**Background**

We make moulded components on our own lines, with our own toolroom, and supply pool dealers. Owners of private pools want floor, walls and waterline cleaned without hoses or a filter pump running. We need a corded, tracked robotic pool cleaner to sell through those dealers, who will also repair it.

**Goals**

- Clean floor and walls up to the waterline, and scrub off film as well as suck up dirt.
- Draw at least 15 m³/h through clean filters.
- Hold at least 2 litres of dirt, and be emptied from above without tools.
- Travel at 0.2 m/s or more, and steer itself.
- Let a dealer change wearing parts with hand tools.

**Constraints**

- Volume: 40,000 a year.
- Pools up to 15 m by 6 m and 5 m deep. The supply stands 3 m from the edge, at the middle of a long side.
- IP68 at 5 m; outdoor use in sun and chlorinated water.
- Our existing poolside supply gives 29 V DC through a keyed four-pole twist-lock connector: two poles for power, two for RS-485. It holds the radio and the stop button. The machine runs on 24 V and may take 150 W.
- At most 510 mm wide over everything, and 480 mm long on the floor with the handle upright, to fit our shipping carton and dealers' shelves.
- At most 12 kg dry, without its cable.
- Lifted out full of water, it pulls on the hand with 180 N.
- Factory cost of 160 euros or less, with cable and without supply.

## Design

**What holds it to a wall**

The wall decides the layout. A machine that weighs much under water slides down, so I need a push against the wall and very little weight. An outlet at one end would spend the pump's thrust on driving. I put an axial impeller in the middle, blowing straight out of the top, so its thrust presses the machine onto whatever it stands on.

The impeller has three blades, 70 mm across with 40 mm pitch, and runs at 2,800 rpm. Without slip it would move 40 mm × 46.7 rev/s × 3,690 mm² = 25 m³/h. I count on 19. That is 5.3 kg/s through about 2,000 mm² of open grille, leaving at 2.6 m/s: 14 N of thrust. With wet foam at a friction of 0.7, this gives 10 N of grip.

The weight under water must stay well below that. Rollers and handle flood through holes. Two foam blocks beside the pump displace 0.54 litres each and lift about 5 N each. I estimate that 2 N of weight remains; without the blocks it would be 12 N, and the machine would slip. At 5 m the foam is squeezed; its lift there must be measured. Foam in the handle's two pods lifts the top end, and the handle swings freely to follow.

**Dirt in below, filters out above**

A bag under the belly would mean turning over a flooded machine. I use two flat cartridges, one ahead of the pump and one behind, each under its own lid. Water enters through the floor of the tub, passes a rubber flap into the cartridge, and leaves through mesh on both sides. The four windows measure 231 × 168 mm, 0.156 m² in all before ribs, so the water crosses at about 30 mm/s. Inside the mesh, each cartridge is on average 32 mm wide, 243 long and 180 high. Less its inlet chimney, that is 1.2 litres.

The suction room is closed by plain 0.2 mm gaps between chassis and shell instead of long seals. I estimate that 1.5 m³/h slips past the filters there, leaving 17.5.

**Three shafts through one dry box**

Separate sealed motors would each need underwater connectors. I put both drive motors, the pump motor and the board in one box, with one gasket and one cable socket. The gearmotors lie across it, 102 mm long, with their backs 41 mm from the middle; the 63 mm pump motor hangs between them with 9.5 mm to spare on each side. That packing keeps the width down.

At 5 m the water presses with 49 kPa. Each 8 mm shaft passes two lip seals rated for 3 bar, with grease between. The same pressure pushes the cover onto its gasket. A side wall of the box, taken as a clamped strip 92 mm high and 3 mm thick, sees 0.049 × 92² / (2 × 3²) = 23 MPa. Glass-filled polypropylene takes up little water and bears this briefly, but it creeps: its long-term strength must be checked, and the wall's short outer ribs lengthened if it falls short. The gearmotors lie on saddles that the pool cools from below.

The pump needs 0.2 N m, or 59 W at the shaft; its motor is rated for 0.25 N m.

**Two tracks, and a third brush for little money**

One drive with a steering jet would save a motor, but it couldn't turn on the spot. I drive each side separately and split both rollers in the middle, so the tracks can run against each other. A 14-tooth pinion at 90 rpm turns 24-tooth wheels at 52.5 rpm. On 86 mm brushes that is 0.236 m/s.

On the floor, thrust and weight press with 16 N, which at the same friction limits the traction to about 11 N. At the rated 1.5 N m, each side can push with 1.5 × 24/14 / 0.043 = 60 N. The rest is there for bending fins, seals and the middle brush, whose losses I must measure.

The TPU track is moulded 1.5% short and pulls with 55 N in each run, so it has no tensioner. TPU slackens with time; if too little pull is left after a season's trial, the track must be moulded shorter. Its slack run goes loose at 2 × 55 N × 17.8 mm = 2 N m, below the motor's 3 N m peak. Two guide wheels beside the pinion therefore pass the track's lugs by 1.6 mm, and teeth 4.5 mm deep can't climb out.

Rollers alone only roll. A separate motor for scrubbing would bring its own gearbox and two more seals, which the cost aim rules out. Three acetal gears of 34, 23 and 17 teeth take the middle brush from the left pinion at twice its speed. Its fins run at 0.43 m/s and rub the floor at about 0.2 m/s.

**The lift**

A hand at the end of the grip, 74 mm off the middle, puts 180 × 271/394 = 124 N on one pivot. Each pivot rides in a curved slot of its side plate, with six latched positions 5° apart. Setting the sides differently skews the handle by up to about 12°, which changes the heading along the waterline. The pull acts about 42 mm outside the plate and twists it with 5 N m. Deep ribs under the slot, a zigzag over it and a lip of the top frame behind the plate are there to take that, but their stress has yet to be worked out. If the whole 124 N ran along the slot, the latch pin's head would bear on 5.6 × 3 mm of ASA at 7.4 MPa.

**Making it at 40,000 a year**

That volume pays for injection moulds for nearly everything, so walls are mostly 2 to 3 mm, with draft and rounded roots. The outer shell, the side plates and the handle are ASA, for the sun; the tub is ABS. Wet bearings and gears are acetal, with generous play and no seals. Roller tubes are sawn PVC pipe, and hinge rods and the brush shaft are 316 stainless. Gasket, flaps and lid catches are EPDM. I buy motors, bearings, lip seals, slip ring, connectors and screws.

**Cable**

The floating cable is 18.3 m long, with two 1.5 mm² cores and a twisted pair. At 5.5 A, where the board limits the current, the two cores drop about 2.3 V, which the 29 V supply covers. A swivel with a four-way slip ring lets out the twist. At the machine, a clamp collar under the top frame takes any pull before it reaches the plug.

**Assembly and service**

The motor unit is closed first and lowered into the tub. The middle brush, side plates, pinions and gears follow, then rollers with their end panels, tracks and top frame. Side covers, cartridges, lids and handle come last. A track comes off once its side cover is off. A roller needs both tracks and its end panel off, which is slow. The board is slower still: top frame, slot covers and pivot blocks must go before the box cover lifts. I accept that for the board, which doesn't wear as brushes and tracks do, but the brushed motors beside it do wear.

**Check**

- Floor, walls, waterline: to be tested. Near the surface the front roller and pods leave the water and weigh more, so grip is tightest there.
- Scrubbing: the fins rub the floor at about 0.2 m/s; whether that lifts the film is to be tested.
- Flow: 17.5 m³/h estimated against 15; to be tested.
- Dirt: met, about 2.4 litres against 2, lifted out from above by hand.
- Speed: 0.236 m/s against 0.2 at the motors' rated speed, provided that the losses, still unmeasured, stay within their rated torque. Steering, by a motion sensor on the board: to be tested.
- Dealer repair: met with hand tools for brushes, tracks and filters, though slow for rollers, middle brush and board. Not shown for drive seals, behind a pressed pin, and gearmotors, bonded to their bearings: a way to free both must be found. The swivel is welded shut and must be changed whole.
- Reach: met. Along the surface to the far corner 9.6 m, down 5 m, plus 3 m on land is 17.6 m of 18.3.
- IP68 at 5 m: to be tested. Sun and chlorine: to be tested, above all on the rims of the handle's slots, which the sun reaches. Sunlight makes ABS brittle and these rims carry the lift: a cracked one could drop the machine on someone's feet, so both side plates are ASA like the shell, at a somewhat higher price per kilo.
- Supply: to be tested. The pump at 3.4 A and the drives at 1.2 A each take 139 W at 24 V, but about 26.5 V arrives, at which the same currents make 154 W; the board's pulses must hold the motors down. At a start or stall all three motors would take 6.2 A for a moment, which at the 26.4 V then left after the cable is about 164 W. The board therefore limits the total current and throttles the pump at 5.5 A, which at 26.7 V is 147 W; on a wall that costs some grip for the moment. With only 3 W to spare, the limit's accuracy is to be tested at the supply's highest voltage. At the supply's end 5.5 A makes 160 W; if the 150 W counts there, which I have yet to ask, the limit must drop to 5.1 A. The listed twist-lock plug is for 24 V: it must become a type for 29 V that fits the supply.
- Size: met, about 463 mm of 510 wide over the handle and 430 mm of 480 long over the brushes.
- Mass: I carry 10.9 kg against 12; to be weighed.
- 180 N lift: to be tested through handle, pivots and plates.
- Cost: not costed; every piece must be priced before release. The geared brush, single dry box, tracks without a tensioner and sawn pipe serve it.

design.py (build123d, millimetres) builds the pieces and their assembly, and ends with product, the parts list, where each made piece names the folder of its shop programs. Its other words: bodies: what moves as one, the first standing still; joins: how the copies of a body hold; joints: a tree, each at 0 in the pose drawn; after: joints that move first; holds_by: the pair that keeps a setting, or hand, or load; stops: copies that meet at the end of a range; couples: gears, screws, belts and cables; rolls: how it runs on the floor; springs: their two ends; cables: drawn only; order: each copy with the way it comes from, and how far; show: about six seconds of the product at work; comes_out: pulls right out; along: threaded on before the wire is fixed; limbs: a latch, tab or flap that bends as part of its piece; yearly: how many are made in a year; spec: the ratings, loads, sizes and flows of such a product; drives: what moves each axis. Part 1 of 3:

FILE: design.py
"""Corded, tracked robotic pool cleaner: two track drives, three brushes, an axial pump, two filter cartridges and a float handle."""
import functools
import math
from bisect import bisect
from itertools import accumulate

from build123d import *


# X forward, Y left, Z up. Turned pieces lie along their own Z, which is the distance from the middle of the robot.
WALL = 2.5
DRAFT = 0.7
SHUT_OFF = 3  # lean of an edge along which the halves of a mould shut on each other
CORNER_R, ROOT_R = WALL / 2, 0.6  # inside corners between two walls, and at the roots of ribs and bosses
SEAM = 0.2  # half of the gap between two covers
CLOSE = 0.2  # the gap where the chassis meets the skin and shuts the pump's suction room off from the pool; the suction draws it shut
GATE_FLAT = 0.5  # a gate's mark stands so proud at most
BOSS_D, PILOT_D, CLEAR_D = 8.6, 3.3, 4.6  # for 4.2 thread-forming screws
SMALL_BOSS_D, SMALL_PILOT_D, SMALL_CLEAR_D = 7.4, 2.7, 3.9  # for 3.5 thread-forming screws
M4_CLEAR_D, M4_SEALED_D = 4.5, 4.3

# Skin: height, length ahead, length behind, half width, fullness of the ends, fullness of the sides
SKIN_ROWS = [(-10, 305, 305, 203, 12, 10), (50, 239, 239, 202, 11, 10), (76, 211, 211, 201, 8.4, 9.4), (88, 198, 198, 200.5, 6.3, 8.4),
             (100, 186, 186, 199.5, 4.3, 7.2), (114, 175.5, 175.5, 198.5, 3, 6.3), (130, 169, 169, 197.5, 2.35, 5.7), (146, 166, 166, 196.5, 2.1, 5.5),
             (170, 163, 164, 195, 2.1, 5.1), (186, 156, 161, 193, 2.2, 4.8), (201, 144, 155, 190, 2.25, 4.5), (216, 127, 144, 184, 2.3, 4.1),
             (230, 104, 126, 172, 2.3, 3.6), (242, 76, 99, 149, 2.2, 3), (250, 50, 67, 113, 2.1, 2.5), (255, 26, 35, 62, 2, 2.1), (256.5, 12, 15, 28, 2, 2)]
SEAM_Y, LIP_Z, HEM_Z, LID_HEM_Z = 113, 88, 14, 146
BELT_LINE = [(215, 144), (162, 146), (139, 149), (111, 155), (82, 162), (57, 173), (30, 187), (-36, 198), (-101, 187), (-142, 174), (-215, 160)]  # (x, z)
ARCH_FOOT = [(-230, 58), (-176, 88), (-120, 120), (-55, 141), (40, 123), (110, 103), (174, 86), (230, 64)]
ARCH_CROWN = [(-226, 20), (-176, 60), (-116, 99), (-56, 119), (38, 98), (110, 72), (174, 47), (226, 20)]
SCOOP = [(-178, 8), (-140, 27), (-100, 42), (-48, 53), (50, 41), (120, 24), (168, 8)]
ARCH_FOOT_Y, ARCH_CROWN_Y, SCOOP_Y, COVER_Y = 196, 214, 205.5, 214.5
EAR_X, EAR_Z, EAR_R = 172, 48, 34
LID_EDGES = {1: [(15, 0), (15, 90), (17, 135), (21, 163), (30, 175), (50, 177)], -1: [(-62, 0), (-62, 90), (-62, 135), (-62.5, 156), (-68, 167), (-80, 169.5)]}  # (x, y); 1 front, -1 rear
LID_WINGS = {1: [(SEAM_Y, 166), (117, 175), (125, 182.5), (143, 189.5), (161, 194.5), (173, 202), (181, 213)], -1: [(SEAM_Y, 174), (117, 181), (123, 187), (138, 194.5), (153, 202), (163, 209), (174, 222)]}  # (y, z)
LID_GAP, LEDGE_X, WINDOW_Y = WALL + CLOSE, 124, 135
LID_LAND, FRAME_GATE, SPOT_D, OUTLET_LEAD = 1, (24, -52, 250.6), 5, 0.6
LEDGE_CORNERS = {1: (16, 189), -1: (-59, 200)}  # (x, z) where the side plates step down under the ledges
ROD_X, ROD_Z, ROD_D, ROD_HALF = 160.5, 138, 6, 112.2
KNUCKLE_R, KNUCKLE_Y, PANEL_EAR_Y, PANEL_TOP_Z = 5.5, 108.4, 104.4, 131.5
PANEL_BACK_X = ROD_X - KNUCKLE_R - 1
BAFFLE_X, BAFFLE_Z, BAFFLE_T, BAFFLE_TIP = PANEL_BACK_X - 1.2, 202, 1.4, 1  # the rib under the rear lid
CATCHES = {1: (36, 230), -1: (-78, 225)}  # x and top of the rubber catch under each lid
CATCH_Y, CATCH_L, CATCH_W, CATCH_H = 146, 22, 9, 10
WELL_WALL, CATCH_PLUGS, CATCH_PLUG_D = 2.2, (-6, 6), 4
FINGER_SCOOPS = [(45, 168, 206), (-78, 163, 211.5)]  # x, inner wall and floor of the hollow under a lid's corner
FRAME_SCREWS, FRAME_SCREW_Y, FRAME_SEAT_Z = (72, -106), 152.6, 202
KEEPER_X, KEEPER_Z, KEEPER_L = -22, 230, 64
OUTLET_R, OUTLET_RIM_R, GRILLE_Z = 33.5, 43, 245
KEY_Y, KEY_W, KEY_T, KEY_H, KEY_PLAY = 36.6, 4, 2.8, 1.8, 0.5  # two lugs of the duct in notches of the grille
CABLE_AT, CABLE_D, GROMMET_Z, GROMMET_D = (-2, 52), 10, 254, 20.6
COLLAR_Z, COLLAR_H, COLLAR_BORE = GROMMET_Z - 24, 9, 12

# Handle, in its own frame: the pivot is the origin and the legs stand along Z
SLOT_X, SLOT_Z, SLOT_R, SLOT_SPAN, SLOT_HALF = -36, -2, 200, 19, 12.5
PIVOT_ANGLE, LATCH_STEP, NOTCH_STEP, SLIDE_RANGE = 0, 7, 5, (-15, 10)
BLOCK_R, LATCH_D, BUTTON_Y, LATCH_TRAVEL, BLOCK_PLAY = 9.5, 8, 180, 4.2, 0.3
SLOT_COVER_H, SLOT_EAR_R, SLOT_EAR_ANGLE, PIVOT_END = 7.8, 182.5, 9, 204.6
HANDLE_TILT = 65
HANDLE_RANGE, LID_RANGE = [-184, 36.2], 96
FLOAT_Y, FLOAT_HALF, FLOAT_Z = 138, 44, 218.5
HATCH_X, HATCH_Y, HATCH_Z0, HATCH_Z1 = -28, 98, 237, 275.5
VENT_W, LEG_DRAIN_Z, LEG_DRAIN_D, FLOAT_TOP = 5, 17, 5, 269  # air leaves the handle by a slot behind each pod, and water by a hole in each leg
HANDLE_FRONT = [(13, 0), (18, 80), (25, 170), (28, 218), (24, 246), (12, 263), (-8, 274), (-31, 281)]  # (x, z)
HANDLE_BACK = [(-31, 281), (-41, 261), (-47, 238), (-43, 221), (-32, 205), (-24, 184), (-19, 80), (-13, 0)]
HANDLE_OUTSIDE = [(204, -25, 0.2), (213, 0, 0.2), (225, 48, 0.2), (231, 120, 0.25), (230.5, 185, 0.55), (226.5, 225, 0.95), (219, 252, 1), (207, 272, 1), (184, 300, 1)]  # (y, z, share of the crown)
CROWN_AHEAD, CROWN_BEHIND = 0.009, 0.016  # a cap falls away by so much times the square of x
HANDLE_INSIDE = [(198, -25), (199, 8), (209, 48), (215, 100), (215, 150), (212, 174), (203, 189), (183, 199), (118, 212), (0, 219)]
GRIP_TOP, GRIP_BACK, POD_Y, POD_SLANT, POD_EDGE_R = 244, -4, 74, 20, 3
GRIP_STEPS, ARCH_BEVEL = 7, 2.5
CAP_T, CAP_SCREWS, LEG_WEB_Y, PIVOT_D, PIVOT_Y = 2.6, (100, 150), 214.5, 12, 197

# Rollers and tracks
AXLE_X, AXLE_Z, BRUSH_R = 172, 43, 43
TOOTH_PITCH, WHEEL_TEETH, PINION_TEETH = 8, 24, 14
TRACK_Y, TRACK_W = 169.5, 23
BAND_IN, BAND_OUT, TOOTH_TIP, LUG_TIP = 1.5, 1.75, 6, 7  # from the pitch line
TRACK_GRIP = 1.2  # a track is drawn so far into its wheels: moulded 1.5% short in TPU of 95 Shore A, it pulls with 55 N and stays taut up to 2 N m
WHEEL_R, PINION_R = (n * TOOTH_PITCH / (2 * math.pi) for n in (WHEEL_TEETH, PINION_TEETH))
DRIVE_Z, GUIDE_X, GUIDE_Z, GUIDE_R = 96, 40, 92, 14  # the guide wheels pass the lugs on the pinion by 1.6, so that the teeth can't climb out
GEAR_Y, GEAR_W, WHEEL_FLANGE = 169, 24, (32, 2)
GUIDE_POST_D, GUIDE_POST_Y, GUIDE_SHOULDER_Y = 14, 198, GEAR_Y - 0.1
TUBE_D, TUBE_BORE, TUBE_Y0, TUBE_Y1, PIN_Y, PIP_Y = 40, 35, 9, 153, 141, 16
RING_Y0, RING_Y1 = 101, 126
LONG_SLEEVES, SHORT_SLEEVES = 6, 2  # on each half of a roller
FIN_ROWS, SLEEVE_R, LONG_PITCH, SHORT_PITCH = 14, 23, (RING_Y0 - TUBE_Y0) / LONG_SLEEVES, (TUBE_Y1 - 0.5 - RING_Y1) / SHORT_SLEEVES
BUSH_R, BUSH_Y, JOURNAL_R, STUB_D = 31, 153.3, 17.9, 12
FLOOD_HOLES, FLOOD_D = 6, 6  # in both ends of a roller's tube
SHAFT_D, FLAT = 8, 3  # FLAT: from the axis to the flat
DRIVE_SHAFT_D = SHAFT_D - 0.03  # 8 e7: the 608 bearing slides on and is bonded with retaining compound, so that no press loads the gearbox
CROSS_PIN_D, CROSS_PIN_L, CROSS_PIN_Y, SHAFT_NIP = 3, 18, 168, 0.3  # a shaft ends SHAFT_NIP short of its hub, so that the screw clamps the hub

MODULE, DRIVE_TEETH, IDLER_TEETH, BRUSH_TEETH, MESH_PLAY = 1.5, 34, 23, 17, 0.2
SPUR_Y, SPUR_W, IDLER_POST_D, IDLER_POST_Y = 160.5, 8, 9.4, 171
IDLER_Z = DRIVE_Z - MODULE * (DRIVE_TEETH + IDLER_TEETH) / 2 - MESH_PLAY
MIDDLE_Z = IDLER_Z - MODULE * (IDLER_TEETH + BRUSH_TEETH) / 2 - MESH_PLAY
MIDDLE_SLEEVE_L, FIN_PRESS, BUSH_TAB = 70, 0.2, 19.5  # the floor bends the fins back by FIN_PRESS, and by 1 more once the pump presses the soft rollers down
BRUSH_HUB_Y, BRUSH_END_Y, BRUSH_SEAT_D = 152, 163.5, 18.8
STRETCH, TIGHT_STRETCH = 0.975, 0.9  # as moulded, the bore of a roller's sleeve, and that of a foam ring or middle sleeve

# Chassis
TUB_X, TUB_Y, TUB_Z0, TUB_Z1 = 126, 156, 12, 94.5
FLOOR_Z = TUB_Z0 + WALL
TUNNEL_X, TUNNEL_Z = 27, 48
PLATE_T = 3
PLATE_Y = TUB_Y + PLATE_T
PLATE_SCREWS = [(-104, 50), (-52, 33), (52, 33), (104, 50)]  # (x, z)
PLATE_SEAT_Y, PLATE_RIB_H = 166, 8.5
COVER_SCREWS, COVER_SCREW_Y, COVER_SEAT_Z, ARM_T = (-122, 122), 163.5, 34, 2
COVER_HOOKS, HOOK_W, HOOK_BARB = [(72, 140), (-76, 150)], 13, 0.8  # (x, z)
SUPPORT_SCREWS, PANEL_SCREW = (134, 163), (141, 85)
FLAP_L, FLAP_W, FLAP_T, FLAP_PLUGS, FLAP_PLUG_D, DRAIN_X = 200, 30, 1, (-84, -28, 28, 84), 3, 57

# Filter cartridges, about their own middle
CARTRIDGE_X, CARTRIDGE_Y, CARTRIDGE_HALF, CARTRIDGE_WALL = 93, 125, 27, 2
CARTRIDGE_Z0, CARTRIDGE_Z1, CARTRIDGE_LEAN = FLOOR_Z + CARTRIDGE_WALL, 198, 3.7
GRIP_H = 17
PANEL_W, PANEL_H, PANEL_T, MESH_T = 239, 179, 3, 0.3
PANEL_LAP, PANEL_RIB, PANEL_BARB, PANEL_BARBS = 4, 7.5, 0.6, (-55, 55)
RIM_LIP, FINGER_TAB, BOTTOM_HOOK_W = 2, 16, 16
BOTTOM_LEAD = 0.6  # leads a cartridge over its spout, and clears the tub's round corners
CHIMNEY, CHIMNEY_Z, INLET_PLUG_X = (33, FLAP_L + 12), 42, -10.5

# Sealed motor unit
BOX_X, BOX_Y, BOX_Z0, BOX_Z1, BOX_WALL = 47, 147.2, 53, 148, 3
FLANGE_X, FLANGE_Y, COVER_T = 61, 154.5, 3.5
RIM_SCREWS = [(x, y) for x in (-56.5, 56.5) for y in (-147, -88, -30, 30, 88, 147)]
BOX_FEET, BOX_FOOT_Z = [(x, y) for x in (-41, 41) for y in (-136, 136)], 38
GASKET = (99, 297, 9)  # middle line: width, length, corner
GEARMOTOR_Y, GEARMOTOR_D, GEARMOTOR_L, GEARMOTOR_PCD = 143, 52, 102, 40
SEAL_D, SEAL_W, BEARING_W, NOSE_D = 22, 6, 7, 28
SADDLE_W, SADDLE_Y, SADDLE_L = 42, 95, 80
PUMP_Z, PUMP_D, PUMP_L, PUMP_PCD = 182.5, 63, 90, 46
HUB_Z0, HUB_Z1, IMPELLER_Z, IMPELLER_R, BLADE_PITCH, BLADE_SPAN = 203, 226, 213, 35, 40, 96
DUCT_Z, DUCT_FOOT_Z, DUCT_FOOT_R, DUCT_WINDOW, DUCT_PCD, DUCT_EAR_D = 210, 165, 36.7, 43, 90, 14
SOCKET_Y, SOCKET_D, PLUG_L, BAG_SIZE = 62, 16, 36, (40, 110, 14)
RIB_H, TRIM_Y, TRIM_SIZE, TRIM_BAY, TRIM_POST = 7, 107, (124, 62, 73), 31, 14
BOARD_SIZE, BOARD_Y, BOARD_Z, BOARD_HOLES = (80, 96), -90, 140, (70, 86)
BOARD_PLUGS = {"J1": (32, -24), "J2": (-34, -20), "J3": (-34, 18), "J4": (32, 18)}  # on the board: supply, left drive, right drive, pump

# Swivel and ball float, lying on the floor behind the robot
SWIVEL_D, BELL_D, SWIVEL_L, SWIVEL_X, SWIVEL_Y, BALL_D, BALL_Y = 38, 42, 100, -270, -70, 44, 112


def slope(degrees=DRAFT):
    return math.tan(math.radians(degrees))


def side(y):
    """The side view's plane at y: its own x and y are X and Z."""
    return Plane.XZ.offset(-y)


def facing(at, way):
    return Plane(at, z_dir=way)


def peg(at, way, length, d, draft=DRAFT):
    """A boss or core pin that narrows from its root."""
    if not draft:
        return Solid.make_cylinder(d / 2, length, facing(at, way))
    return Solid.make_cone(d / 2, d / 2 - length * slope(draft), length, facing(at, way))


def block(at, width, length, height, corner=0.0, draft=DRAFT, way=(0, 0, 1)):
    """A drafted block, width along X, that grows from at along way; a negative height grows against it."""
    with BuildPart() as part:
        with BuildSketch(Plane(at, x_dir=(1, 0, 0), z_dir=Vector(way) * height)):
            RectangleRounded(width, length, corner) if corner else Rectangle(width, length)
        extrude(amount=abs(height), taper=draft)
    return part.part


def box(x0, x1, y0, y1, z0, z1):
    return Solid.make_box(x1 - x0, y1 - y0, z1 - z0, Plane((x0, y0, z0)))


def turned(profile):
    """A solid of revolution about Z from (r, z) corners."""
    with BuildPart() as part:
        with BuildSketch(Plane.XZ):
            Polygon(*profile, align=None)
        revolve(axis=Axis.Z)
    return part.part


def corners(part, where=lambda at: True, inside=True):
    """The sharp inside edges of a part, or its outside ones, whose middle lies where asked."""
    sides, found = {}, []
    for face in part.faces():
        for edge in face.edges():
            sides.setdefault(edge, []).append((face, edge))
    for edge, pair in sides.items():
        if len(pair) == 2 and where(at := edge @ 0.5):
            first, second = (face.normal_at(at) for face, _ in pair)
            if first.cross(second).dot(pair[0][1] % 0.5) * (-1 if inside else 1) > 0.3:
                found.append(edge)
    return found


def level(value, *levels):
    return any(abs(value - each) < 0.01 for each in levels)


def barb(d, wall):
    """A rubber plug that is pulled through a hole in a wall."""
    r, lip = d / 2, 0.7 * d
    return turned([(0, 0), (r, 0), (r, wall), (lip, wall), (lip, wall + 0.5), (0.3 * d, wall + 3), (0, wall + 3)])


def shifted(points, by):
    """A line of points moved to its left."""
    out = []
    for k, (u, v) in enumerate(points):
        ways = [Vector(b[0] - a[0], b[1] - a[1]).normalized() for a, b in zip(points[max(k - 1, 0):k + 1], points[max(k - 1, 0) + 1:k + 2])]
        way = sum(ways, Vector()).normalized()
        out.append((u - way.Y * by, v + way.X * by))
    return out


def under(line, floor, plane):
    """The face between a smooth line and a level."""
    with BuildSketch(plane) as sketch:
        with BuildLine():
            Spline(*line)
            Polyline(line[-1], (line[-1][0], floor), (line[0][0], floor), line[0])
        make_face()
    return sketch.sketch.face()


def on_slot(angle, r=SLOT_R):
    """(x, z) on the middle line of the handle's slot, or on another arc about its centre."""
    return SLOT_X + r * math.sin(math.radians(angle)), SLOT_Z + r * math.cos(math.radians(angle))


def slot(y, length, half, draft=0.0, span=(-SLOT_SPAN, SLOT_SPAN)):
    """A bar along Y with the curved slot's outline."""
    with BuildPart() as part:
        with BuildSketch(Plane((0, y, 0), x_dir=(1, 0, 0), z_dir=(0, math.copysign(1, length), 0))):
            with BuildLine(mode=Mode.PRIVATE) as middle:
                ThreePointArc(*[(x, -math.copysign(1, length) * z) for x, z in map(on_slot, (span[0], sum(span) / 2, span[1]))])
            SlotArc(middle.edge(), 2 * half)
        extrude(amount=abs(length), taper=draft)
    return part.part


# ---------------------------------------------------------------- Skin
def evened(rows, count):
    """Rows at even steps, on curves that never overshoot the given ones."""
    steps = [math.dist(a[:4], b[:4]) for a, b in zip(rows, rows[1:])]
    rates = [[(v - u) / h for u, v in zip(a, b)] for a, b, h in zip(rows, rows[1:], steps)]
    slopes = [rates[0], *([2 * p * q / (p + q) if p * q > 0 else 0 for p, q in zip(a, b)] for a, b in zip(rates, rates[1:])), rates[-1]]
    out = []
    for i in range(count):
        s, k = i * sum(steps) / (count - 1), 0
        while k < len(steps) - 1 and s > steps[k]:
            s, k = s - steps[k], k + 1
        t, h = s / steps[k], steps[k]
        out.append([(1 + 2 * t) * (1 - t) ** 2 * a + t * (1 - t) ** 2 * h * p + t * t * (3 - 2 * t) * b + t * t * (t - 1) * h * q
                    for a, b, p, q in zip(rows[k], rows[k + 1], slopes[k], slopes[k + 1])])
    return out


def ring(z, ahead, behind, half, ends, sides, count=14):
    """Evenly spaced points round one level of the skin."""
    fine = [((ahead + behind) / 2 * math.cos(t) ** (2 / ends), half * math.sin(t) ** (2 / sides)) for t in (k * math.pi / 600 for k in range(300))] + [(0, half)]
    run = [0, *accumulate(math.dist(u, v) for u, v in zip(fine, fine[1:]))]
    spots = [(bisect(run, s := run[-1] * k / count) - 1, s) for k in range(count)]
    quarter = [[u + (v - u) * (s - run[i]) / (run[i + 1] - run[i]) for u, v in zip(fine[i], fine[i + 1])] for i, s in spots] + [(0, half)]
    front, middle = quarter[::-1] + [(x, -y) for x, y in quarter[1:-1]], (ahead - behind) / 2
    return [Vector(middle + x, -y, z) for x, y in front] + [Vector(middle - x, y, z) for x, y in front]


@functools.cache
def skin(inset=0.0):
    """The body that lids, top frame, end panels and side covers are cut from."""
    grid, wires = [ring(*row) for row in evened(SKIN_ROWS, 29)], []
    for i, row in enumerate(grid):
        below, above = grid[max(i - 1, 0)], grid[min(i + 1, len(grid) - 1)]
        points = [p - (row[(j + 1) % len(row)] - row[j - 1]).cross(above[j] - below[j]).normalized() * inset for j, p in enumerate(row)]
        if i in (0, len(grid) - 1):
            points = [Vector(p.X, p.Y, row[0].Z - inset * (1 if i else 0.2)) for p in points]
        wires.append(Wire([Edge.make_spline(points, periodic=True, parameters=list(range(len(points) + 1)))]))
    return Solid.make_loft(wires)


@functools.cache
def dome(inset=0.0):
    """The part of the skin that the lids and the top frame take."""
    return skin(inset) & box(-200, 200, -220, 220, LID_HEM_Z - 8 - inset, 280)


def below_belt(rise):
    """All that lies under the line where the blue frame meets the side covers."""
    return Solid.extrude(under([(x, z + rise) for x, z in BELT_LINE], 100, side(-240)), (0, 480, 0))


@functools.cache
def flank(inset=0.0):
    """The left of the skin with the arch that stands out over the track, and the scoop under it."""
    def arch(line, drop, y):
        return under([(x, z - drop) for x, z in line], -30 - inset, side(y)).outer_wire()

    with BuildPart() as swell:
        add(Solid.make_loft([arch(ARCH_FOOT, inset - 8, 160 - inset), arch(ARCH_FOOT, inset, ARCH_FOOT_Y - 0.7 * inset), arch(ARCH_CROWN, inset, ARCH_CROWN_Y - 0.7 * inset)], ruled=True))
        with BuildSketch(Plane.XY.offset(-40)):
            with BuildLine():
                crown = [(x, COVER_Y + 4 - inset - drop) for x, drop in ((-240, 17), (-190, 6), (-120, 1.5), (0, 0), (120, 1.5), (190, 6), (240, 17))]
                Spline(*crown)
                Polyline(crown[-1], (240, 140), (-240, 140), crown[0])
            make_face()
        extrude(amount=200, dir=(0, -0.07, 1), mode=Mode.INTERSECT)
        add(Solid.make_loft([arch(SCOOP, -0.7 * inset, SCOOP_Y - inset), arch(SCOOP, -0.7 * inset - 12, SCOOP_Y + 12 - inset)], ruled=True).moved(Pos(0, 0, -0.1)), mode=Mode.SUBTRACT)
    return (skin(inset) & box(-260, 260, 90 - inset, 230, 9 - inset, 225 + inset)) + (swell.part & box(-260, 260, 100, 230, 7 - inset, 225))


def cover_outline():
    """The side cover as seen from the side: belt line, fender lips, round ears and hem."""
    with BuildSketch(side(SEAM_Y + SEAM)) as outline:
        with BuildLine():
            belt = Spline(*[(x, z - SEAM) for x, z in BELT_LINE])
            Line((-EAR_X, HEM_Z), (EAR_X, HEM_Z))
            for end, top in ((1, belt @ 0), (-1, belt @ 1)):
                x = end * EAR_X
                ThreePointArc((x, HEM_Z), (x + end * EAR_R, EAR_Z), (x, EAR_Z + EAR_R))
                ThreePointArc((x, EAR_Z + EAR_R), (x - end * 4.5, EAR_Z + EAR_R + 4.5), (x, EAR_Z + EAR_R + 9))
                Spline((x, EAR_Z + EAR_R + 9), (x + end * 22, LIP_Z), tangents=[(end, 0), (end, 0)])
                Polyline((x + end * 22, LIP_Z), (top.X, LIP_Z), top)
        make_face()
    return outline.sketch


def cover_arm(x):
    """A channel, open downward, whose end lies under a boss of the side plate."""
    end, top = PLATE_Y + 0.2, COVER_SEAT_Z
    with BuildPart() as arm:
        add(block((x, end, top - 3.5), 13, 7, 55, 0, -0.55, (0, 1, 0)))
        add(block((x, end, top - ARM_T - 5), 10, 10, 55, 0, 0.55, (0, 1, 0)), mode=Mode.SUBTRACT)
        add(peg((x, COVER_SCREW_Y, top - 5), (0, 0, 1), 6, CLEAR_D + 0.2, 0), mode=Mode.SUBTRACT)
    return arm.part


def cover_hook(x, z):
    """A channel, open upward, whose notched flanges take the edge of a window in the side plate at z."""
    tip, top = TUB_Y - 4, z + HOOK_BARB
    with BuildPart() as hook:
        add(block((x, tip, top - 2.2), HOOK_W, 4.4, 50, 0, -0.55, (0, 1, 0)))
        add(block((x, tip, top + 2), HOOK_W - 3.6, 10, 50, 0, 0.55, (0, 1, 0)), mode=Mode.SUBTRACT)
        with BuildSketch(Plane.YZ.offset(x)):
            Polygon((tip, z - 1), (TUB_Y - 0.9, top + 0.1), (tip, top + 0.1), align=None)
            Polygon((TUB_Y - 0.2, z), (PLATE_Y + 0.2, z), (PLATE_Y + 0.25, top + 1), (TUB_Y - 0.22, top + 1), align=None)
        extrude(amount=HOOK_W, both=True, mode=Mode.SUBTRACT)
    return hook.part


@functools.cache
def make_left_cover():
    with BuildPart() as cover:
        extrude(cover_outline(), amount=110, dir=(0, 1, 0))
        add(slot(150, 60, SLOT_HALF + SEAM), mode=Mode.SUBTRACT)
        add(flank(), mode=Mode.INTERSECT)
        add(flank(WALL), mode=Mode.SUBTRACT)
        fillet([crease for crease in corners(cover.part) if crease.length > 20], CORNER_R)
        # Two arms reach through the track and are screwed to the side plate from below; two hooks snap into it above
        arms = [cover_arm(x) for x in COVER_SCREWS] + [cover_hook(x, z) for x, z in COVER_HOOKS]
        add([arm & flank(WALL / 2) for arm in arms])
        # Sockets that steady the guide wheels' posts
        for x in (-GUIDE_X, GUIDE_X):
            at = (x, GEAR_Y + GEAR_W + 0.6, GUIDE_Z)
            add((peg(at, (0, 1, 0), 22, GUIDE_POST_D + 3.4, -DRAFT) - peg(at, (0, 1, 0), 22, GUIDE_POST_D)) & flank(WALL / 2))
        fillet(corners(cover.part, lambda at: math.hypot(abs(at.X) - GUIDE_X, at.Z - GUIDE_Z) < GUIDE_POST_D), ROOT_R)
    return cover.part


def mirrored(part):
    with BuildPart() as other:
        mirror(part, about=Plane.XZ)
    return other.part


def make_right_cover():
    return mirrored(make_left_cover())


def make_end_panel():
    """The skirt over a roller; two ears on its top carry the hinge rod."""
    half, back, foot = SEAM_Y - SEAM, PANEL_BACK_X, PANEL_SCREW[0] - 7
    with BuildPart() as panel:
        add(box(back - 0.5, 215, -half, half, LIP_Z, PANEL_TOP_Z))
        add(skin(), mode=Mode.INTERSECT)
        add(skin(WALL) & box(100, 220, -130, 130, 80, PANEL_TOP_Z - WALL), mode=Mode.SUBTRACT)
        # The inner wall rises toward the lid and baffles the hinge: it meets the front lid, or the rib under the fuller rear one
        with BuildSketch(side(-half), mode=Mode.PRIVATE) as wall:
            Polygon((back - 4, TUB_Z1), (back - 1.5, TUB_Z1), (back + 0.2, PANEL_TOP_Z - 1), (back - 0.4, 190), (back - 2.1, 190), (back - 2.7, PANEL_TOP_Z - 1), align=None)
        add(extrude(wall.sketch, amount=2 * half, dir=(0, 1, 0), mode=Mode.PRIVATE) & skin(WALL + CLOSE))
        add([box(foot, back - 2.5, way * PANEL_SCREW[1] - 12, way * PANEL_SCREW[1] + 12, TUB_Z1, TUB_Z1 + WALL) for way in (-1, 1)])
        fillet(corners(panel.part, lambda at: level(at.Z, TUB_Z1 + WALL, PANEL_TOP_Z - WALL, PANEL_TOP_Z)), CORNER_R)
        for way in (-1, 1):
            add(peg((PANEL_SCREW[0], way * PANEL_SCREW[1], TUB_Z1), (0, 0, 1), WALL, CLEAR_D, 0), mode=Mode.SUBTRACT)
            with BuildSketch(side(way * PANEL_EAR_Y), mode=Mode.PRIVATE) as ear:
                with Locations((ROD_X, ROD_Z)):
                    Circle(KNUCKLE_R)
                Polygon((back - 1, PANEL_TOP_Z - 1), (ROD_X + KNUCKLE_R, PANEL_TOP_Z - 1), (ROD_X + KNUCKLE_R - 0.2, ROD_Z), (ROD_X, ROD_Z + 5), (back - 1, ROD_Z + 5), align=None)
                with Locations((ROD_X, ROD_Z)):
                    Circle(ROD_D / 2 + 0.1, mode=Mode.SUBTRACT)
            add(extrude(ear.sketch, amount=4, dir=(0, way, 0), mode=Mode.PRIVATE) & block((ROD_X, way * (PANEL_EAR_Y + 1.8), PANEL_TOP_Z - 2), 20, 3.5, 16))
    return panel.part


def wing_room(end, grow, z0=LID_HEM_Z - 20):
    """A lid's outline seen from the front, as a prism along X."""
    wing = shifted(LID_WINGS[end], -grow)
    wing[0] = (SEAM_Y + grow, wing[0][1])
    with BuildPart() as room:
        with BuildSketch(Plane.YZ):
            with BuildLine():
                for way in (1, -1):
                    Spline(*[(way * y, z) for y, z in wing])
                for (y, z), height in ((wing[0], z0), (wing[-1], 290)):
                    Polyline((y, z), (y, height), (-y, height), (-y, z))
            make_face()
        extrude(amount=200, both=True)
    return room.part


def lid_plan(end, grow, z0=LID_HEM_Z - 20):
    """The room that a lid takes: its outline from above, cut by that from the front."""
    edge = shifted(LID_EDGES[end], end * grow)
    edge[-1] = (edge[-1][0], LID_EDGES[end][-1][1] + grow)
    with BuildPart() as room:
        with BuildSketch(Plane.XY.offset(z0 - 1)):
            with BuildLine():
                for way in (1, -1):
                    Spline(*[(x, way * y) for x, y in edge[1:]], tangents=[(0, way), (end, 0)])
                Line((edge[1][0], -edge[1][1]), edge[1])
                Polyline(edge[-1], (end * 190, edge[-1][1]), (end * 190, -edge[-1][1]), (edge[-1][0], -edge[-1][1]))
            make_face()
            Circle(OUTLET_RIM_R - grow, mode=Mode.SUBTRACT)
        extrude(amount=286 - z0)
        add(wing_room(end, grow, z0), mode=Mode.INTERSECT)
    return room.part


def hinge_baffle():
    """A rib under the rear lid, whose edge follows the top of the end panel's inner wall and shuts the hinge off from the pump's suction."""
    wall_top = dome(WALL) & Face.make_rect(600, 600, Plane.YZ.offset(BAFFLE_X - BAFFLE_TIP / 2))
    with BuildPart() as baffle:
        add(block((BAFFLE_X, 0, BAFFLE_Z), BAFFLE_T, 2 * (SEAM_Y - SEAM), LID_HEM_Z - BAFFLE_Z, 0, 0.55))
        extrude(wall_top.face(), amount=BAFFLE_T, both=True, mode=Mode.SUBTRACT)
    return baffle.part.rotate(Axis.Z, 180)


def make_lid(end):
    x, z = CATCHES[end]
    with BuildPart() as lid:
        add(lid_plan(end, -SEAM, LID_HEM_Z))
        add(dome(), mode=Mode.INTERSECT)
        add(dome(WALL), mode=Mode.SUBTRACT)
        # The side edges, which a finger lifts, end in a land underneath
        for way in (-1, 1):
            section = dome(LID_GAP) & Face.make_rect(600, 600, side(way * (LID_EDGES[end][-1][1] - SEAM - LID_LAND - CLOSE)))
            add(Solid.extrude(section.face(), (0, way * 3 * LID_LAND, 0)), mode=Mode.SUBTRACT)
        with BuildPart(mode=Mode.PRIVATE) as inside:
            for way in (-1, 1):
                with BuildSketch(side(way * KNUCKLE_Y)):
                    Polygon((end * (ROD_X - KNUCKLE_R + 0.3), ROD_Z), (end * (ROD_X + 1), ROD_Z), (end * (ROD_X + 3), LID_HEM_Z + 1), (end * (ROD_X + 3), 185), (end * (ROD_X - KNUCKLE_R - 0.4), 185), align=None)
                extrude(amount=3.2, dir=(0, way, 0))
                # The blade that the rubber catch grips
                add(block((x - end * 4, way * CATCH_Y, z + 20), 10, 2.9, -25.5))
            # A cross that holds the cartridge down on its inlet
            add([block((end * CARTRIDGE_X, 0, 244), *size, CARTRIDGE_Z1 + GRIP_H + 0.8 - 244, 0, 0.55) for size in ((1.75, 24), (10, 1.75))])
            if end < 0:
                add(hinge_baffle())
        add(inside.part & dome(WALL / 2))
        if end < 0:
            fillet(corners(lid.part, lambda at: abs(at.X + BAFFLE_X) < BAFFLE_T and at.Z > LID_WINGS[end][0][1]), ROOT_R / 3)
        for way in (-1, 1):
            add(peg((end * ROD_X, way * KNUCKLE_Y, ROD_Z), (0, way, 0), 3.2, 2 * KNUCKLE_R, 0))
        # The knuckles snap onto the rod
        with BuildSketch(side(0)):
            with Locations((end * ROD_X, ROD_Z)):
                Circle(ROD_D / 2)
                Polygon((-2.65, 0), (-2.65, -2.4), (-3.4, -6), (3.4, -6), (2.65, -2.4), (2.65, 0), align=None)
        extrude(amount=SEAM_Y, both=True, mode=Mode.SUBTRACT)
    return lid.part


def make_front_lid():
    return make_lid(1)


def make_rear_lid():
    return make_lid(-1)


def make_hinge_rod():
    with BuildPart() as rod:
        Cylinder(ROD_D / 2, 2 * ROD_HALF)
    return rod.part


def ledge_zone(grow):
    """Where the top frame steps down under the lids."""
    return [lid_plan(end, grow) & box(-LEDGE_X, LEDGE_X, -200, 200, 178, 280) for end in (1, -1)]


def frame_wells(grow):
    """The screw wells, finger scoops and pockets of the lid catches, as rooms grown by a wall."""
    wells = [peg((x, way * FRAME_SCREW_Y, FRAME_SEAT_Z + WALL - grow), (0, 0, 1), 40, 9 + 2 * grow, -DRAFT) for x in FRAME_SCREWS for way in (-1, 1)]
    wells += [block((x, way * (y + 15), z - grow), 24 + 2 * grow, 30 + 2 * grow, 35, 7 + grow, -3) for x, y, z in FINGER_SCOOPS for way in (-1, 1)]
    return wells + [block((x, way * CATCH_Y, z - CATCH_H - grow), CATCH_L + 2 * grow, CATCH_W + 2 * grow, 35, 1 + grow, -DRAFT) for x, z in CATCHES.values() for way in (-1, 1)]


def slot_shadow(grow):
    """The rim of the handle's slot and what lies under it."""
    (x0, z), (x1, _) = on_slot(-SLOT_SPAN), on_slot(SLOT_SPAN)
    return slot(-220, 440, SLOT_HALF + grow) + box(x0 - SLOT_HALF - grow + 0.05, x1 + SLOT_HALF + grow - 0.05, -220, 220, z - 20, z)


def make_top_frame():
    """The blue bridge with its four arms."""
    ledge = box(-LEDGE_X, LEDGE_X, -200, 200, 185, 280) - box(CARTRIDGE_X - 43, 200, -WINDOW_Y, WINDOW_Y, 180, 290) - box(-200, -63.5, -WINDOW_Y, WINDOW_Y, 180, 290)
    with BuildPart() as frame:
        add(dome() - below_belt(SEAM) - slot_shadow(SEAM))
        with BuildPart(mode=Mode.PRIVATE) as hanging:
            add(frame_wells(WELL_WALL))
            add(peg((0, 0, GRILLE_Z + 2), (0, 0, 1), 15, 2 * OUTLET_R + 5, -DRAFT))
            # A lip behind each side plate keeps it from twisting under the handle's pull
            add([block((KEEPER_X, way * (TUB_Y - 1.1), KEEPER_Z), KEEPER_L, 1.6, 14, 0, -DRAFT) for way in (-1, 1)])
        add(dome(LID_GAP + WALL) - hanging.part, mode=Mode.SUBTRACT)
        add(dome(WALL) - ledge_zone(WALL) - hanging.part, mode=Mode.SUBTRACT)
        floor = dome(LID_GAP) & ledge
        add([lid_plan(end, SEAM) - floor for end in (1, -1)], mode=Mode.SUBTRACT)
        add(frame_wells(0), mode=Mode.SUBTRACT)
        add([*[peg((x, way * FRAME_SCREW_Y, FRAME_SEAT_Z - 1), (0, 0, 1), 5, CLEAR_D, 0) for x in FRAME_SCREWS for way in (-1, 1)],
             *[peg((x + dx, way * CATCH_Y, z - CATCH_H), (0, 0, -1), WELL_WALL, CATCH_PLUG_D, 0) for x, z in CATCHES.values() for way in (-1, 1) for dx in CATCH_PLUGS],
             peg((0, 0, 240), (0, 0, 1), 20, 2 * OUTLET_R - 0.2, -DRAFT)], mode=Mode.SUBTRACT)
        # A lead-in that clears the grille's round root
        add(peg((0, 0, GRILLE_Z + 2), (0, 0, 1), 2 * OUTLET_LEAD, 2 * (OUTLET_R + OUTLET_LEAD), 45), mode=Mode.SUBTRACT)
        # Under the front lid the sprue stands on a lens; a 118 degree drill sinks its mark below the ledge
        add(peg(Vector(FRAME_GATE) - (0, 0, 1), (0, 0, -1), 2.4, 2.4 * SPOT_D, 45))
        add(turned([(0, -SPOT_D / 2 * slope(31)), (SPOT_D / 2, 0), (SPOT_D / 2, 2), (0, 2)]).moved(Pos(FRAME_GATE)), mode=Mode.SUBTRACT)
        # Collar for the strain relief; the cable's plug passes through its hole
        add(peg((*CABLE_AT, GROMMET_Z - 1.5), (0, 0, 1), 4.5, GROMMET_D + 8.8, 12))
        add(peg((*CABLE_AT, GROMMET_Z - 8), (0, 0, 1), 8, GROMMET_D + 4.4), mode=Mode.SUBTRACT)
        add(peg((*CABLE_AT, GROMMET_Z - 1), (0, 0, 1), 5, GROMMET_D, 0), mode=Mode.SUBTRACT)
        # The steps across the bridge and the roots of the wells are rounded as far as there is room
        fillet([step for step in corners(frame.part) if step.length > 95], 0.5)
        for x, radius in zip(FRAME_SCREWS, (ROOT_R, ROOT_R / 2)):
            fillet(corners(frame.part, lambda at: math.hypot(at.X - x, abs(at.Y) - FRAME_SCREW_Y) < 7.6 and at.Z > FRAME_SEAT_Z + WALL + 0.5), radius)
        for x, z in CATCHES.values():
            fillet(corners(frame.part, lambda at: abs(at.X - x) < CATCH_L and abs(abs(at.Y) - CATCH_Y) < CATCH_W and at.Z > z - CATCH_H + 0.5), ROOT_R)
    return frame.part


def make_lid_catch():
    """A slotted rubber block, drawn into the lid's blade that it grips with about 13 N; two plugs keep it in its pocket."""
    with BuildPart() as catch:
        add(block((0, 0, 0), CATCH_L + 0.06, CATCH_W + 0.06, CATCH_H, 1, -DRAFT))
        with BuildSketch(Plane.YZ):
            Polygon((-0.8, 3), (0.8, 3), (0.8, CATCH_H - 1.5), (2, CATCH_H), (-2, CATCH_H), (-0.8, CATCH_H - 1.5), align=None)
        extrude(amount=CATCH_L, both=True, mode=Mode.SUBTRACT)
        with Locations(*[Location((x, 0, 0), (180, 0, 0)) for x in CATCH_PLUGS]):
            add(barb(CATCH_PLUG_D, WELL_WALL))
    return catch.part


def make_grille():
    rim = OUTLET_R - 0.4
    with BuildPart() as grille:
        add(turned([(rim - 2.4, GRILLE_Z), (rim + 4.5, GRILLE_Z), (rim + 4.5, GRILLE_Z + 2), (rim, GRILLE_Z + 2), (rim - 0.2, GRILLE_Z + 7), (rim - 2.2, GRILLE_Z + 7)]))
        add(turned([(18, GRILLE_Z), (20, GRILLE_Z), (19.8, GRILLE_Z + 5.5), (18.2, GRILLE_Z + 5.5)]))
        add(turned([(0, GRILLE_Z + 3.5), (5.8, GRILLE_Z + 3.5), (6, GRILLE_Z), (8, GRILLE_Z), (7.8, GRILLE_Z + 6), (0, GRILLE_Z + 6)]))
        with PolarLocations(0, 14):
            add(block((19.5, 0, GRILLE_Z), 25, 1.7, 5, 0, 2))
        fillet(corners(grille.part, lambda at: at.Z < GRILLE_Z + 4), ROOT_R)
        # Notches in the flange take the duct's lugs, so that the pump's swirl can't turn the grille
        add([block((0, way * KEY_Y, GRILLE_Z), KEY_W + 2 * KEY_PLAY, KEY_T + 2 * KEY_PLAY, 2, ROOT_R, -DRAFT) for way in (-1, 1)], mode=Mode.SUBTRACT)
    return grille.part


def make_strain_relief():
    """A ribbed boot; its foot snaps through the frame like a grommet, and a collar squeezes its tail onto the cable."""
    ribs = [p for k in range(6) for r, z in [(9.5 - 0.45 * k, GROMMET_Z + 9 + 7 * k)] for p in ((r - 2.2, z), (r, z + 2), (r, z + 5), (r - 2.2, z + 5.5))]
    neck, tail = GROMMET_D / 2, COLLAR_BORE / 2 + 0.3
    with BuildPart() as boot:
        add(turned([(CABLE_D / 2, COLLAR_Z), (tail, COLLAR_Z), (tail, COLLAR_Z + COLLAR_H), (neck - 1.6, COLLAR_Z + COLLAR_H), (neck - 1, GROMMET_Z - 6), (neck + 0.8, GROMMET_Z - 1), (neck + 0.8, GROMMET_Z), (neck, GROMMET_Z),
                    (neck, GROMMET_Z + 3), (12.5, GROMMET_Z + 3), (12.5, GROMMET_Z + 5), (9.5, GROMMET_Z + 7), *[(max(r, 6.2), z) for r, z in ribs], (CABLE_D / 2, ribs[-1][1])]))
    return boot.part


# ---------------------------------------------------------------- Handle
def handle_profile(inset, y):
    """The outline of leg and float pod as seen from the side."""
    front, back = shifted(HANDLE_FRONT, inset), shifted(HANDLE_BACK, inset)
    front[-1] = back[0] = (HANDLE_BACK[0][0] + 0.55 * inset, HANDLE_BACK[0][1] - 1.25 * inset)
    with BuildSketch(side(y)) as profile:
        with BuildLine():
            Spline(*front)
            Spline(*back)
            ThreePointArc(back[-1], (0, inset - HANDLE_FRONT[0][0] + 0.8), front[0])
        make_face()
    return profile.sketch.face()


@functools.cache
def within_legs(inset):
    """All that lies between the domed outer faces of the two legs."""
    wires = []
    for x in range(-70, 57, 14):
        crown = CROWN_AHEAD if x > 0 else CROWN_BEHIND
        line = [(y - share * crown * x * x - inset * (math.hypot(1, 2 * share * crown * x) - 1), z) for y, z, share in HANDLE_OUTSIDE]
        line = shifted(line, inset)
        sides = [[Vector(x, way * y, z) for y, z in line] for way in (1, -1)]
        wires.append(Wire([*[Edge.make_spline(points, parameters=[z for _, z, _ in HANDLE_OUTSIDE]) for points in sides], *[Edge.make_line(sides[0][k], sides[1][k]) for k in (0, -1)]]))
    return Solid.make_loft(wires)


def arch_opening(grow):
    """The room between the legs; it widens toward the back."""
    wires = []
    for x, more in ((40, -0.5), (-60, 1)):
        half = shifted(HANDLE_INSIDE, -grow - more)
        line = half[:-1] + [(0, half[-1][1])] + [(-y, z) for y, z in half[-2::-1]]
        run = [0, *accumulate(math.dist(a, b) for a, b in zip(HANDLE_INSIDE, HANDLE_INSIDE[1:]))]
        points = [Vector(x, y, z) for y, z in line]
        wires.append(Wire([Edge.make_spline(points, parameters=run + [2 * run[-1] - s for s in run[-2::-1]]), Edge.make_line(points[-1], points[0])]))
    return Solid.make_loft(wires, ruled=True)


def arch_bevel(grow=0.0):
    """A wedge along the front edge of the arch, which runs out toward the feet."""
    face = Edge.make_spline([Vector(x, 0, z) for x, z in HANDLE_FRONT])
    edge = (arch_opening(0) & Face.make_rect(600, 600, Plane.YZ.offset(24))).edges().sort_by(SortBy.LENGTH)[-1]
    wires = []
    for k in range(2, 63):
        at, way = edge @ (k / 64), edge % (k / 64)
        out = Vector(0, -way.Z, way.Y) * math.copysign(1, (edge % 0.5).Y)
        at.X = min((face @ (j / 300) for j in range(301)), key=lambda p: abs(p.Z - at.Z)).X
        size = ARCH_BEVEL * min(1, (at.Z - 12) / 60) + grow
        wires.append(Wire.make_polygon([at + Vector(2, 0, 0) + out * (size + 2), at + Vector(2, 0, 0) - out * 2, at - Vector(size + 2, 0, 0) - out * 2]))
    return Solid.make_loft(wires)


def grip_notch(grow):
    """The room above and behind the grip, between the two pods."""
    top, back = GRIP_TOP - grow, GRIP_BACK + grow
    with BuildPart() as notch:
        with BuildSketch(side(0)) as section:
            Polygon((45, top + 1), (45, 300), (-70, 300), (-70, 185), (back - 1, 185), (back, top), align=None)
            fillet(section.vertices().sort_by_distance((back, top, 0))[0], 11 - grow)
        extrude(amount=130, both=True)
        faces = [Plane((0, way * (POD_Y + grow), GRIP_TOP), z_dir=(-slope(4), -way, slope(POD_SLANT))) for way in (1, -1)]
        for face in faces:
            split(bisect_by=face)
        fillet([e for e in notch.edges() if -69 < e.center().X < 44 and 186 < e.center().Z < 299 and abs(e.center().Y) > 30], 9 + grow)
    return notch.part


def handle_room(wall):
    """The core that hollows the left leg, pod and half of the grip."""
    room = Solid.make_loft([handle_profile(wall * 0.72, 240).outer_wire(), handle_profile(wall * 1.74, 1.2).outer_wire()], ruled=True)
    return room - arch_opening(wall) - grip_notch(wall).rotate(Axis((0, 50, GRIP_TOP), (1, 0, 1)), DRAFT * 1.4)

def leg_seats():
    """Flat seats on the left leg's web, for the pivot and the cap's screws; inside they run out to the face."""
    seats = []
    for y, z, d, high, out in ((PIVOT_Y, 0, 19, 5.5, 3), *[(LEG_WEB_Y, z, 10, 4.4, 2) for z in CAP_SCREWS]):
        seats += [peg((0, y, z), (0, 1, 0), high, d, 0), box(0, 30, y, y + out, z - d / 2, z + d / 2) & Solid.extrude(handle_profile(0.25, y - 1), (0, 6, 0))]
    return seats


def hatch_opening(grow, end=HATCH_Y):
    """The window in the back of the left pod that the cap's tongue closes."""
    return block((HATCH_X - 20, 228, (HATCH_Z0 + HATCH_Z1) / 2), 42 + 2 * grow, HATCH_Z1 - HATCH_Z0 + 2 * grow, end - grow - 228, 0, 0.6, (0, 1, 0))


def make_handle():
    with BuildPart() as handle:
        extrude(handle_profile(0, -240), amount=480, dir=(0, 1, 0))
        add([arch_opening(0), grip_notch(0)], mode=Mode.SUBTRACT)
        face = handle_profile(0, 0).outer_wire()
        fillet([e for e in handle.edges() if abs((at := e @ 0.5).Y) < HATCH_Y and at.Z > GRIP_TOP and at.X > -20 and face.distance_to((at.X, 0, at.Z)) < 0.01], POD_EDGE_R)
        add(arch_bevel(), mode=Mode.SUBTRACT)
        # Steps along the top of the grip
        with BuildSketch(side(0)):
            treads = [(19 - 2 * (k + j), GRIP_TOP + 0.1 - 0.16 * k - 0.04 * j) for k in range(GRIP_STEPS) for j in (0, 1)]
            Polygon((19, GRIP_TOP + 3), (-9, GRIP_TOP + 3), (-9, treads[-1][1] - 0.4), *treads[-2::-1], align=None)
        extrude(amount=POD_Y - 9, both=True, mode=Mode.SUBTRACT)
        add(within_legs(CAP_T), mode=Mode.INTERSECT)
        room = handle_room(WALL)
        room = room.fillet(CORNER_R, corners(room, lambda at: at.Y < 239, inside=False)) + hatch_opening(0)
        add([room, mirrored(room)], mode=Mode.SUBTRACT)
        add([*leg_seats(), *map(mirrored, leg_seats())])
        add([peg((0, -240, z), (0, 1, 0), 480, d, 0) for z, d in ((0, PIVOT_D + 0.3), *[(z, SMALL_CLEAR_D) for z in CAP_SCREWS], (LEG_DRAIN_Z, LEG_DRAIN_D))], mode=Mode.SUBTRACT)
    return handle.part


def hatch_skin(inset):
    """The back of the left pod, leaning for the cap's draft."""
    return Solid.make_loft([handle_profile(inset + 0.65, 236).outer_wire(), handle_profile(inset - 0.85, 90).outer_wire()], ruled=True)


@functools.cache
def make_left_cap():
    """Closes the leg, and runs on over the back of the pod up to the vent."""
    with BuildPart() as cap:
        extrude(handle_profile(0.9, 150), amount=90, dir=(0, 1, 0))
        add(within_legs(0), mode=Mode.INTERSECT)
        add(within_legs(CAP_T - 0.02), mode=Mode.SUBTRACT)
        add((hatch_opening(-0.2, HATCH_Y + VENT_W) & hatch_skin(0) & within_legs(CAP_T / 2)) - hatch_skin(2.2))
        for z in CAP_SCREWS:
            add(peg((0, LEG_WEB_Y + 4.4, z), (0, 1, 0), 15, SMALL_BOSS_D, -DRAFT) & within_legs(CAP_T / 2))
            add(peg((0, LEG_WEB_Y + 4.4, z), (0, 1, 0), 9.5, SMALL_PILOT_D), mode=Mode.SUBTRACT)
    return cap.part


def make_right_cap():
    return mirrored(make_left_cap())


def make_float():
    """Closed-cell foam that fills a pod, but for a way over it that lets the air out."""
    with BuildPart() as foam:
        add(Solid.make_loft([handle_profile(inset, y).outer_wire() for inset, y in ((4.2, -FLOAT_HALF), (2.3, 0), (4.2, FLOAT_HALF))], ruled=True))
        with BuildSketch(Plane.YZ):
            Polygon((-60, FLOAT_Z + 1), (0, FLOAT_Z), (60, FLOAT_Z + 1), (60, FLOAT_TOP - 1), (0, FLOAT_TOP), (-60, FLOAT_TOP - 1), align=None)
        extrude(amount=60, both=True, mode=Mode.INTERSECT)
    return foam.part


# ---------------------------------------------------------------- Tracks and brushes
# The track's pitch line, anticlockwise as seen from the right: (x, z, radius); a guide wheel bends it the other way
ON_GUIDE = 0.2 - GUIDE_R - LUG_TIP
TRACK_WHEELS = [(AXLE_X, AXLE_Z, WHEEL_R), (GUIDE_X, GUIDE_Z, ON_GUIDE), (0, DRIVE_Z, PINION_R), (-GUIDE_X, GUIDE_Z, ON_GUIDE), (-AXLE_X, AXLE_Z, WHEEL_R)]
SLACK_WHEELS = [(x, z, r - math.copysign(TRACK_GRIP, r)) for x, z, r in TRACK_WHEELS]


def track_wraps(wheels):
    """For each wheel: the direction in which the track leaves its centre on arriving, the angle it wraps, and the straight run after it."""
    runs = []
    for (x0, z0, r0), (x1, z1, r1) in zip(wheels, wheels[1:] + wheels[:1]):
        span = math.hypot(x1 - x0, z1 - z0)
        runs.append((math.atan2(z1 - z0, x1 - x0) - math.acos((r0 - r1) / span), math.sqrt(span ** 2 - (r0 - r1) ** 2)))
    return [(runs[k - 1][0], math.copysign(1, r) * (math.copysign(1, r) * (runs[k][0] - runs[k - 1][0]) % math.tau), runs[k][1]) for k, (_, _, r) in enumerate(wheels)]


TRACK_WRAPS = track_wraps(SLACK_WHEELS)
TRACK_MARKS = [0, *accumulate(r * wrap + run for (_, _, r), (_, wrap, run) in zip(TRACK_WHEELS, TRACK_WRAPS))]
TRACK_TEETH = 2 * round(TRACK_MARKS[-1] / TOOTH_PITCH / 2)
TRACK_PITCH = TRACK_MARKS[-1] / TRACK_TEETH


def on_track(along, out):
    """(x, z) so far along the pitch line and so far outside it."""
    k = bisect(TRACK_MARKS, along := along % TRACK_MARKS[-1]) - 1
    (x, z, r), (start, wrap, _), along = TRACK_WHEELS[k], TRACK_WRAPS[k], along - TRACK_MARKS[k]
    angle, straight, reach = start + min(along, r * wrap) / r, max(along - r * wrap, 0), SLACK_WHEELS[k][2] + out
    return x + reach * math.cos(angle) - straight * math.sin(angle), z + reach * math.sin(angle) + straight * math.cos(angle)


def mesh_angle(k):
    """The direction, from +X toward +Z, of a track tooth that lies on wheel k."""
    (_, _, r), (start, wrap, _) = TRACK_WHEELS[k], TRACK_WRAPS[k]
    return math.degrees(start + (round((TRACK_MARKS[k] + r * wrap / 2) / TRACK_PITCH) * TRACK_PITCH - TRACK_MARKS[k]) / r)


def band(out):
    with BuildSketch() as face:
        with BuildLine():
            for k, ((_, _, r), (_, wrap, _)) in enumerate(zip(TRACK_WHEELS, TRACK_WRAPS)):
                ThreePointArc(*[on_track(TRACK_MARKS[k] + r * wrap * f, out) for f in (0, 0.5, 1)])
                Line(on_track(TRACK_MARKS[k] + r * wrap, out), on_track(TRACK_MARKS[k + 1], out))
        make_face()
    return face.sketch


def make_track():
    """An endless band with a tooth inside at every pitch and a lug outside at every second."""
    def ribs(corners, every):
        return [Face(Wire.make_polygon([on_track(k * TRACK_PITCH + s, out) for s, out in corners])) for k in range(0, TRACK_TEETH, every)]

    with BuildPart() as track:
        with BuildSketch():
            add(band(BAND_OUT))
            add(band(-BAND_IN), mode=Mode.SUBTRACT)
            add(ribs([(-1.9, -1), (-1.1, -TOOTH_TIP), (1.1, -TOOTH_TIP), (1.9, -1)], 1))
            add(ribs([(3, 1), (2.4, LUG_TIP - 1.3), (1.1, LUG_TIP - 0.2), (-1.1, LUG_TIP - 0.2), (-2.4, LUG_TIP - 1.3), (-3, 1)], 2))
        extrude(amount=TRACK_W)
    return track.part


def toothed(pitch_r, teeth, z0, z1):
    """A toothed drum for the track, with a gap on +X; at size at z0, it narrows toward z1."""
    tip, root, wires = pitch_r - BAND_IN, pitch_r - TOOTH_TIP - 0.35, []
    for z, less in sorted(((z0, 0.02), (z1, 0.02 + abs(z1 - z0) * slope(0.55)))):
        edges = []
        for k in range(teeth):
            def at(r, gap):
                angle = k * math.tau / teeth + gap
                return Vector((r - less) * math.cos(angle), (r - less) * math.sin(angle), z)

            mouth, foot, step = (2.2 + less) / tip, (1.1 + less) / root, math.tau / teeth
            corners = [at(tip, -mouth), at(root, -foot), at(root, foot), at(tip, mouth)]
            edges += [Edge.make_line(a, b) for a, b in zip(corners, corners[1:])] + [Edge.make_three_point_arc(corners[-1], at(tip, step / 2), at(tip, step - mouth))]
        wires.append(Wire(edges))
    return Solid.make_loft(wires, ruled=True)


def make_wheel():
    """Toothed rim with a flange that keeps the track on, journal, and a spigot that is pinned into the roller's tube; holes in its end flood the tube."""
    spigot, tip, rim, (flange, thick) = TUBE_BORE / 2 - 0.1, PIN_Y - 7, GEAR_Y + GEAR_W, WHEEL_FLANGE
    with BuildPart() as wheel:
        add(toothed(WHEEL_R, WHEEL_TEETH, rim, GEAR_Y))
        add(peg((0, 0, rim), (0, 0, 1), thick, 2 * flange))
        add(turned([(0, tip), (spigot - 0.9, tip), (spigot - 0.26, tip + 1), (spigot, TUBE_Y1), (JOURNAL_R - 0.2, TUBE_Y1), (JOURNAL_R, GEAR_Y + 1), (0, GEAR_Y + 1)]))
        add(turned([(0, tip + WALL), (14.6, tip + WALL), (15.2, GEAR_Y + WALL), (21.7, GEAR_Y + WALL), (22, rim + thick), (0, rim + thick)]), mode=Mode.SUBTRACT)
        add(peg((-20, 0, PIN_Y), (1, 0, 0), 40, 4.1, 0), mode=Mode.SUBTRACT)
        with PolarLocations(11.2, FLOOD_HOLES, 30):
            add(peg((0, 0, tip), (0, 0, 1), WALL, FLOOD_D, -DRAFT), mode=Mode.SUBTRACT)
    return wheel.part


def make_wheel_bush():
    """A wet plain bearing: flange inside the side plate, and a lug on -X that keeps it from turning. The wheel's rim and the end of the tube hold it between them."""
    bore, end = JOURNAL_R + 0.15, GEAR_Y - 0.4
    with BuildPart() as bush:
        add(turned([(bore, BUSH_Y), (BUSH_R + 2.5, BUSH_Y), (BUSH_R + 2.5, TUB_Y - 0.2), (BUSH_R, TUB_Y - 0.2), (BUSH_R - 0.12, end - 1), (BUSH_R - 1.1, end), (bore + 0.7, end), (bore + 0.15, end - 0.6)]))
        add(turned([(bore + 2.4, BUSH_Y), (BUSH_R - 2.3, BUSH_Y), (BUSH_R - 2.5, end - WALL), (bore + 2.6, end - WALL)]), mode=Mode.SUBTRACT)
        with PolarLocations(0, 6):
            add(block((24.6, 0, end - 1), 10, 1.9, BUSH_Y + 2 - end))
        fillet(corners(bush.part, lambda at: at.Z > TUB_Y), 1)
        fillet(corners(bush.part, lambda at: level(at.Z, TUB_Y - 0.2)), 0.3)
        add(block((-BUSH_R, 0, TUB_Y - 0.5), 4.4, 3.6, 8))
    return bush.part


def make_roller_tube():
    with BuildPart() as tube:
        with BuildSketch(Plane.XY.offset(TUBE_Y0)):
            Circle(TUBE_D / 2)
            Circle(TUBE_BORE / 2, mode=Mode.SUBTRACT)
        extrude(amount=TUBE_Y1 - TUBE_Y0)
        add([peg((-25, 0, y), (1, 0, 0), 50, 4, 0) for y in (PIP_Y, PIN_Y)], mode=Mode.SUBTRACT)
    return tube.part


def make_roller_cap():
    """Turns on the centre support's stub; two pips click into a cross hole of the tube, and between them the spigot's round root is sunk under the tube's end."""
    face, spigot, bore, relief = TUBE_Y0 - WALL, TUBE_BORE / 2 - 0.12, STUB_D / 2 + 0.15, TUBE_Y0 - ROOT_R - 0.1
    with BuildPart() as cap:
        add(turned([(bore + 0.6, face), (29, face), (29, TUBE_Y0), (spigot + 1.6, TUBE_Y0), (spigot + 1, relief), (spigot, relief), (spigot - 0.11, TUBE_Y0 + 10.8), (spigot - 0.7, TUBE_Y0 + 12),
                    (15.3, TUBE_Y0 + 12), (15.1, TUBE_Y0), (bore + 2.4, TUBE_Y0), (bore + 2.2, TUBE_Y0 + 12), (bore, TUBE_Y0 + 12), (bore + 0.14, face + 0.6)]))
        fillet(corners(cap.part, lambda at: level(at.Z, relief)), ROOT_R)
        fillet(corners(cap.part, lambda at: level(at.Z, TUBE_Y0)), 1)
        add([box(*sorted((way * (spigot - 1), way * (spigot + 2))), -3, 3, relief - 0.1, TUBE_Y0) for way in (-1, 1)])
        with BuildSketch(Plane.XZ):
            for way in (-1, 1):
                Polygon(*[(way * (TUBE_BORE / 2 + r), PIP_Y + z) for r, z in ((-1, -1.35), (0.6, -1.35), (0.58, -0.7), (-0.3, 1.5), (-1, 1.5))][::way], align=None)
        extrude(amount=1.2, both=True)
        with PolarLocations(11.8, FLOOD_HOLES, 30):
            add(peg((0, 0, face), (0, 0, 1), WALL + 1, FLOOD_D, -DRAFT), mode=Mode.SUBTRACT)
    return cap.part


def sleeve(y0, y1):
    """A soft sleeve with rows of fins along it, and one ring of cross tabs between them on the mould's parting."""
    with BuildPart() as row:
        with BuildSketch(Plane.XY.offset(y0)):
            Polygon((SLEEVE_R - 1, -1.1), (BRUSH_R - 0.02, -0.6), (BRUSH_R - 0.02, 0.6), (SLEEVE_R - 1, 1.1), align=None)
        extrude(amount=y1 - y0)
        with BuildSketch(Plane.XY.offset((y0 + y1) / 2).rotated((0, 0, 180 / FIN_ROWS))):
            Polygon((SLEEVE_R - 1, -2.2), (BRUSH_R - 2, -3.4), (BRUSH_R - 2, 3.4), (SLEEVE_R - 1, 2.2), align=None)
        extrude(amount=0.8, both=True)
    with BuildPart() as brush:
        with BuildSketch(Plane.XY.offset(y0)):
            Circle(SLEEVE_R)
            Circle(STRETCH * TUBE_D / 2, mode=Mode.SUBTRACT)
        extrude(amount=y1 - y0)
        with PolarLocations(0, FIN_ROWS):
            add(row.part)
    return brush.part


def make_long_sleeve():
    """Six of these fill the length between the middle and a climbing ring."""
    return sleeve(TUBE_Y0, TUBE_Y0 + LONG_PITCH)


def make_short_sleeve():
    return sleeve(RING_Y1, RING_Y1 + SHORT_PITCH)


def make_climbing_ring():
    with BuildPart() as foam:
        with BuildSketch(Plane.XY.offset(RING_Y0)):
            Circle(BRUSH_R)
            Circle(TIGHT_STRETCH * TUBE_D / 2, mode=Mode.SUBTRACT)
        extrude(amount=RING_Y1 - RING_Y0)
        fillet(foam.edges().filter_by(GeomType.CIRCLE).sort_by(SortBy.RADIUS)[-2:], 2)
    return foam.part
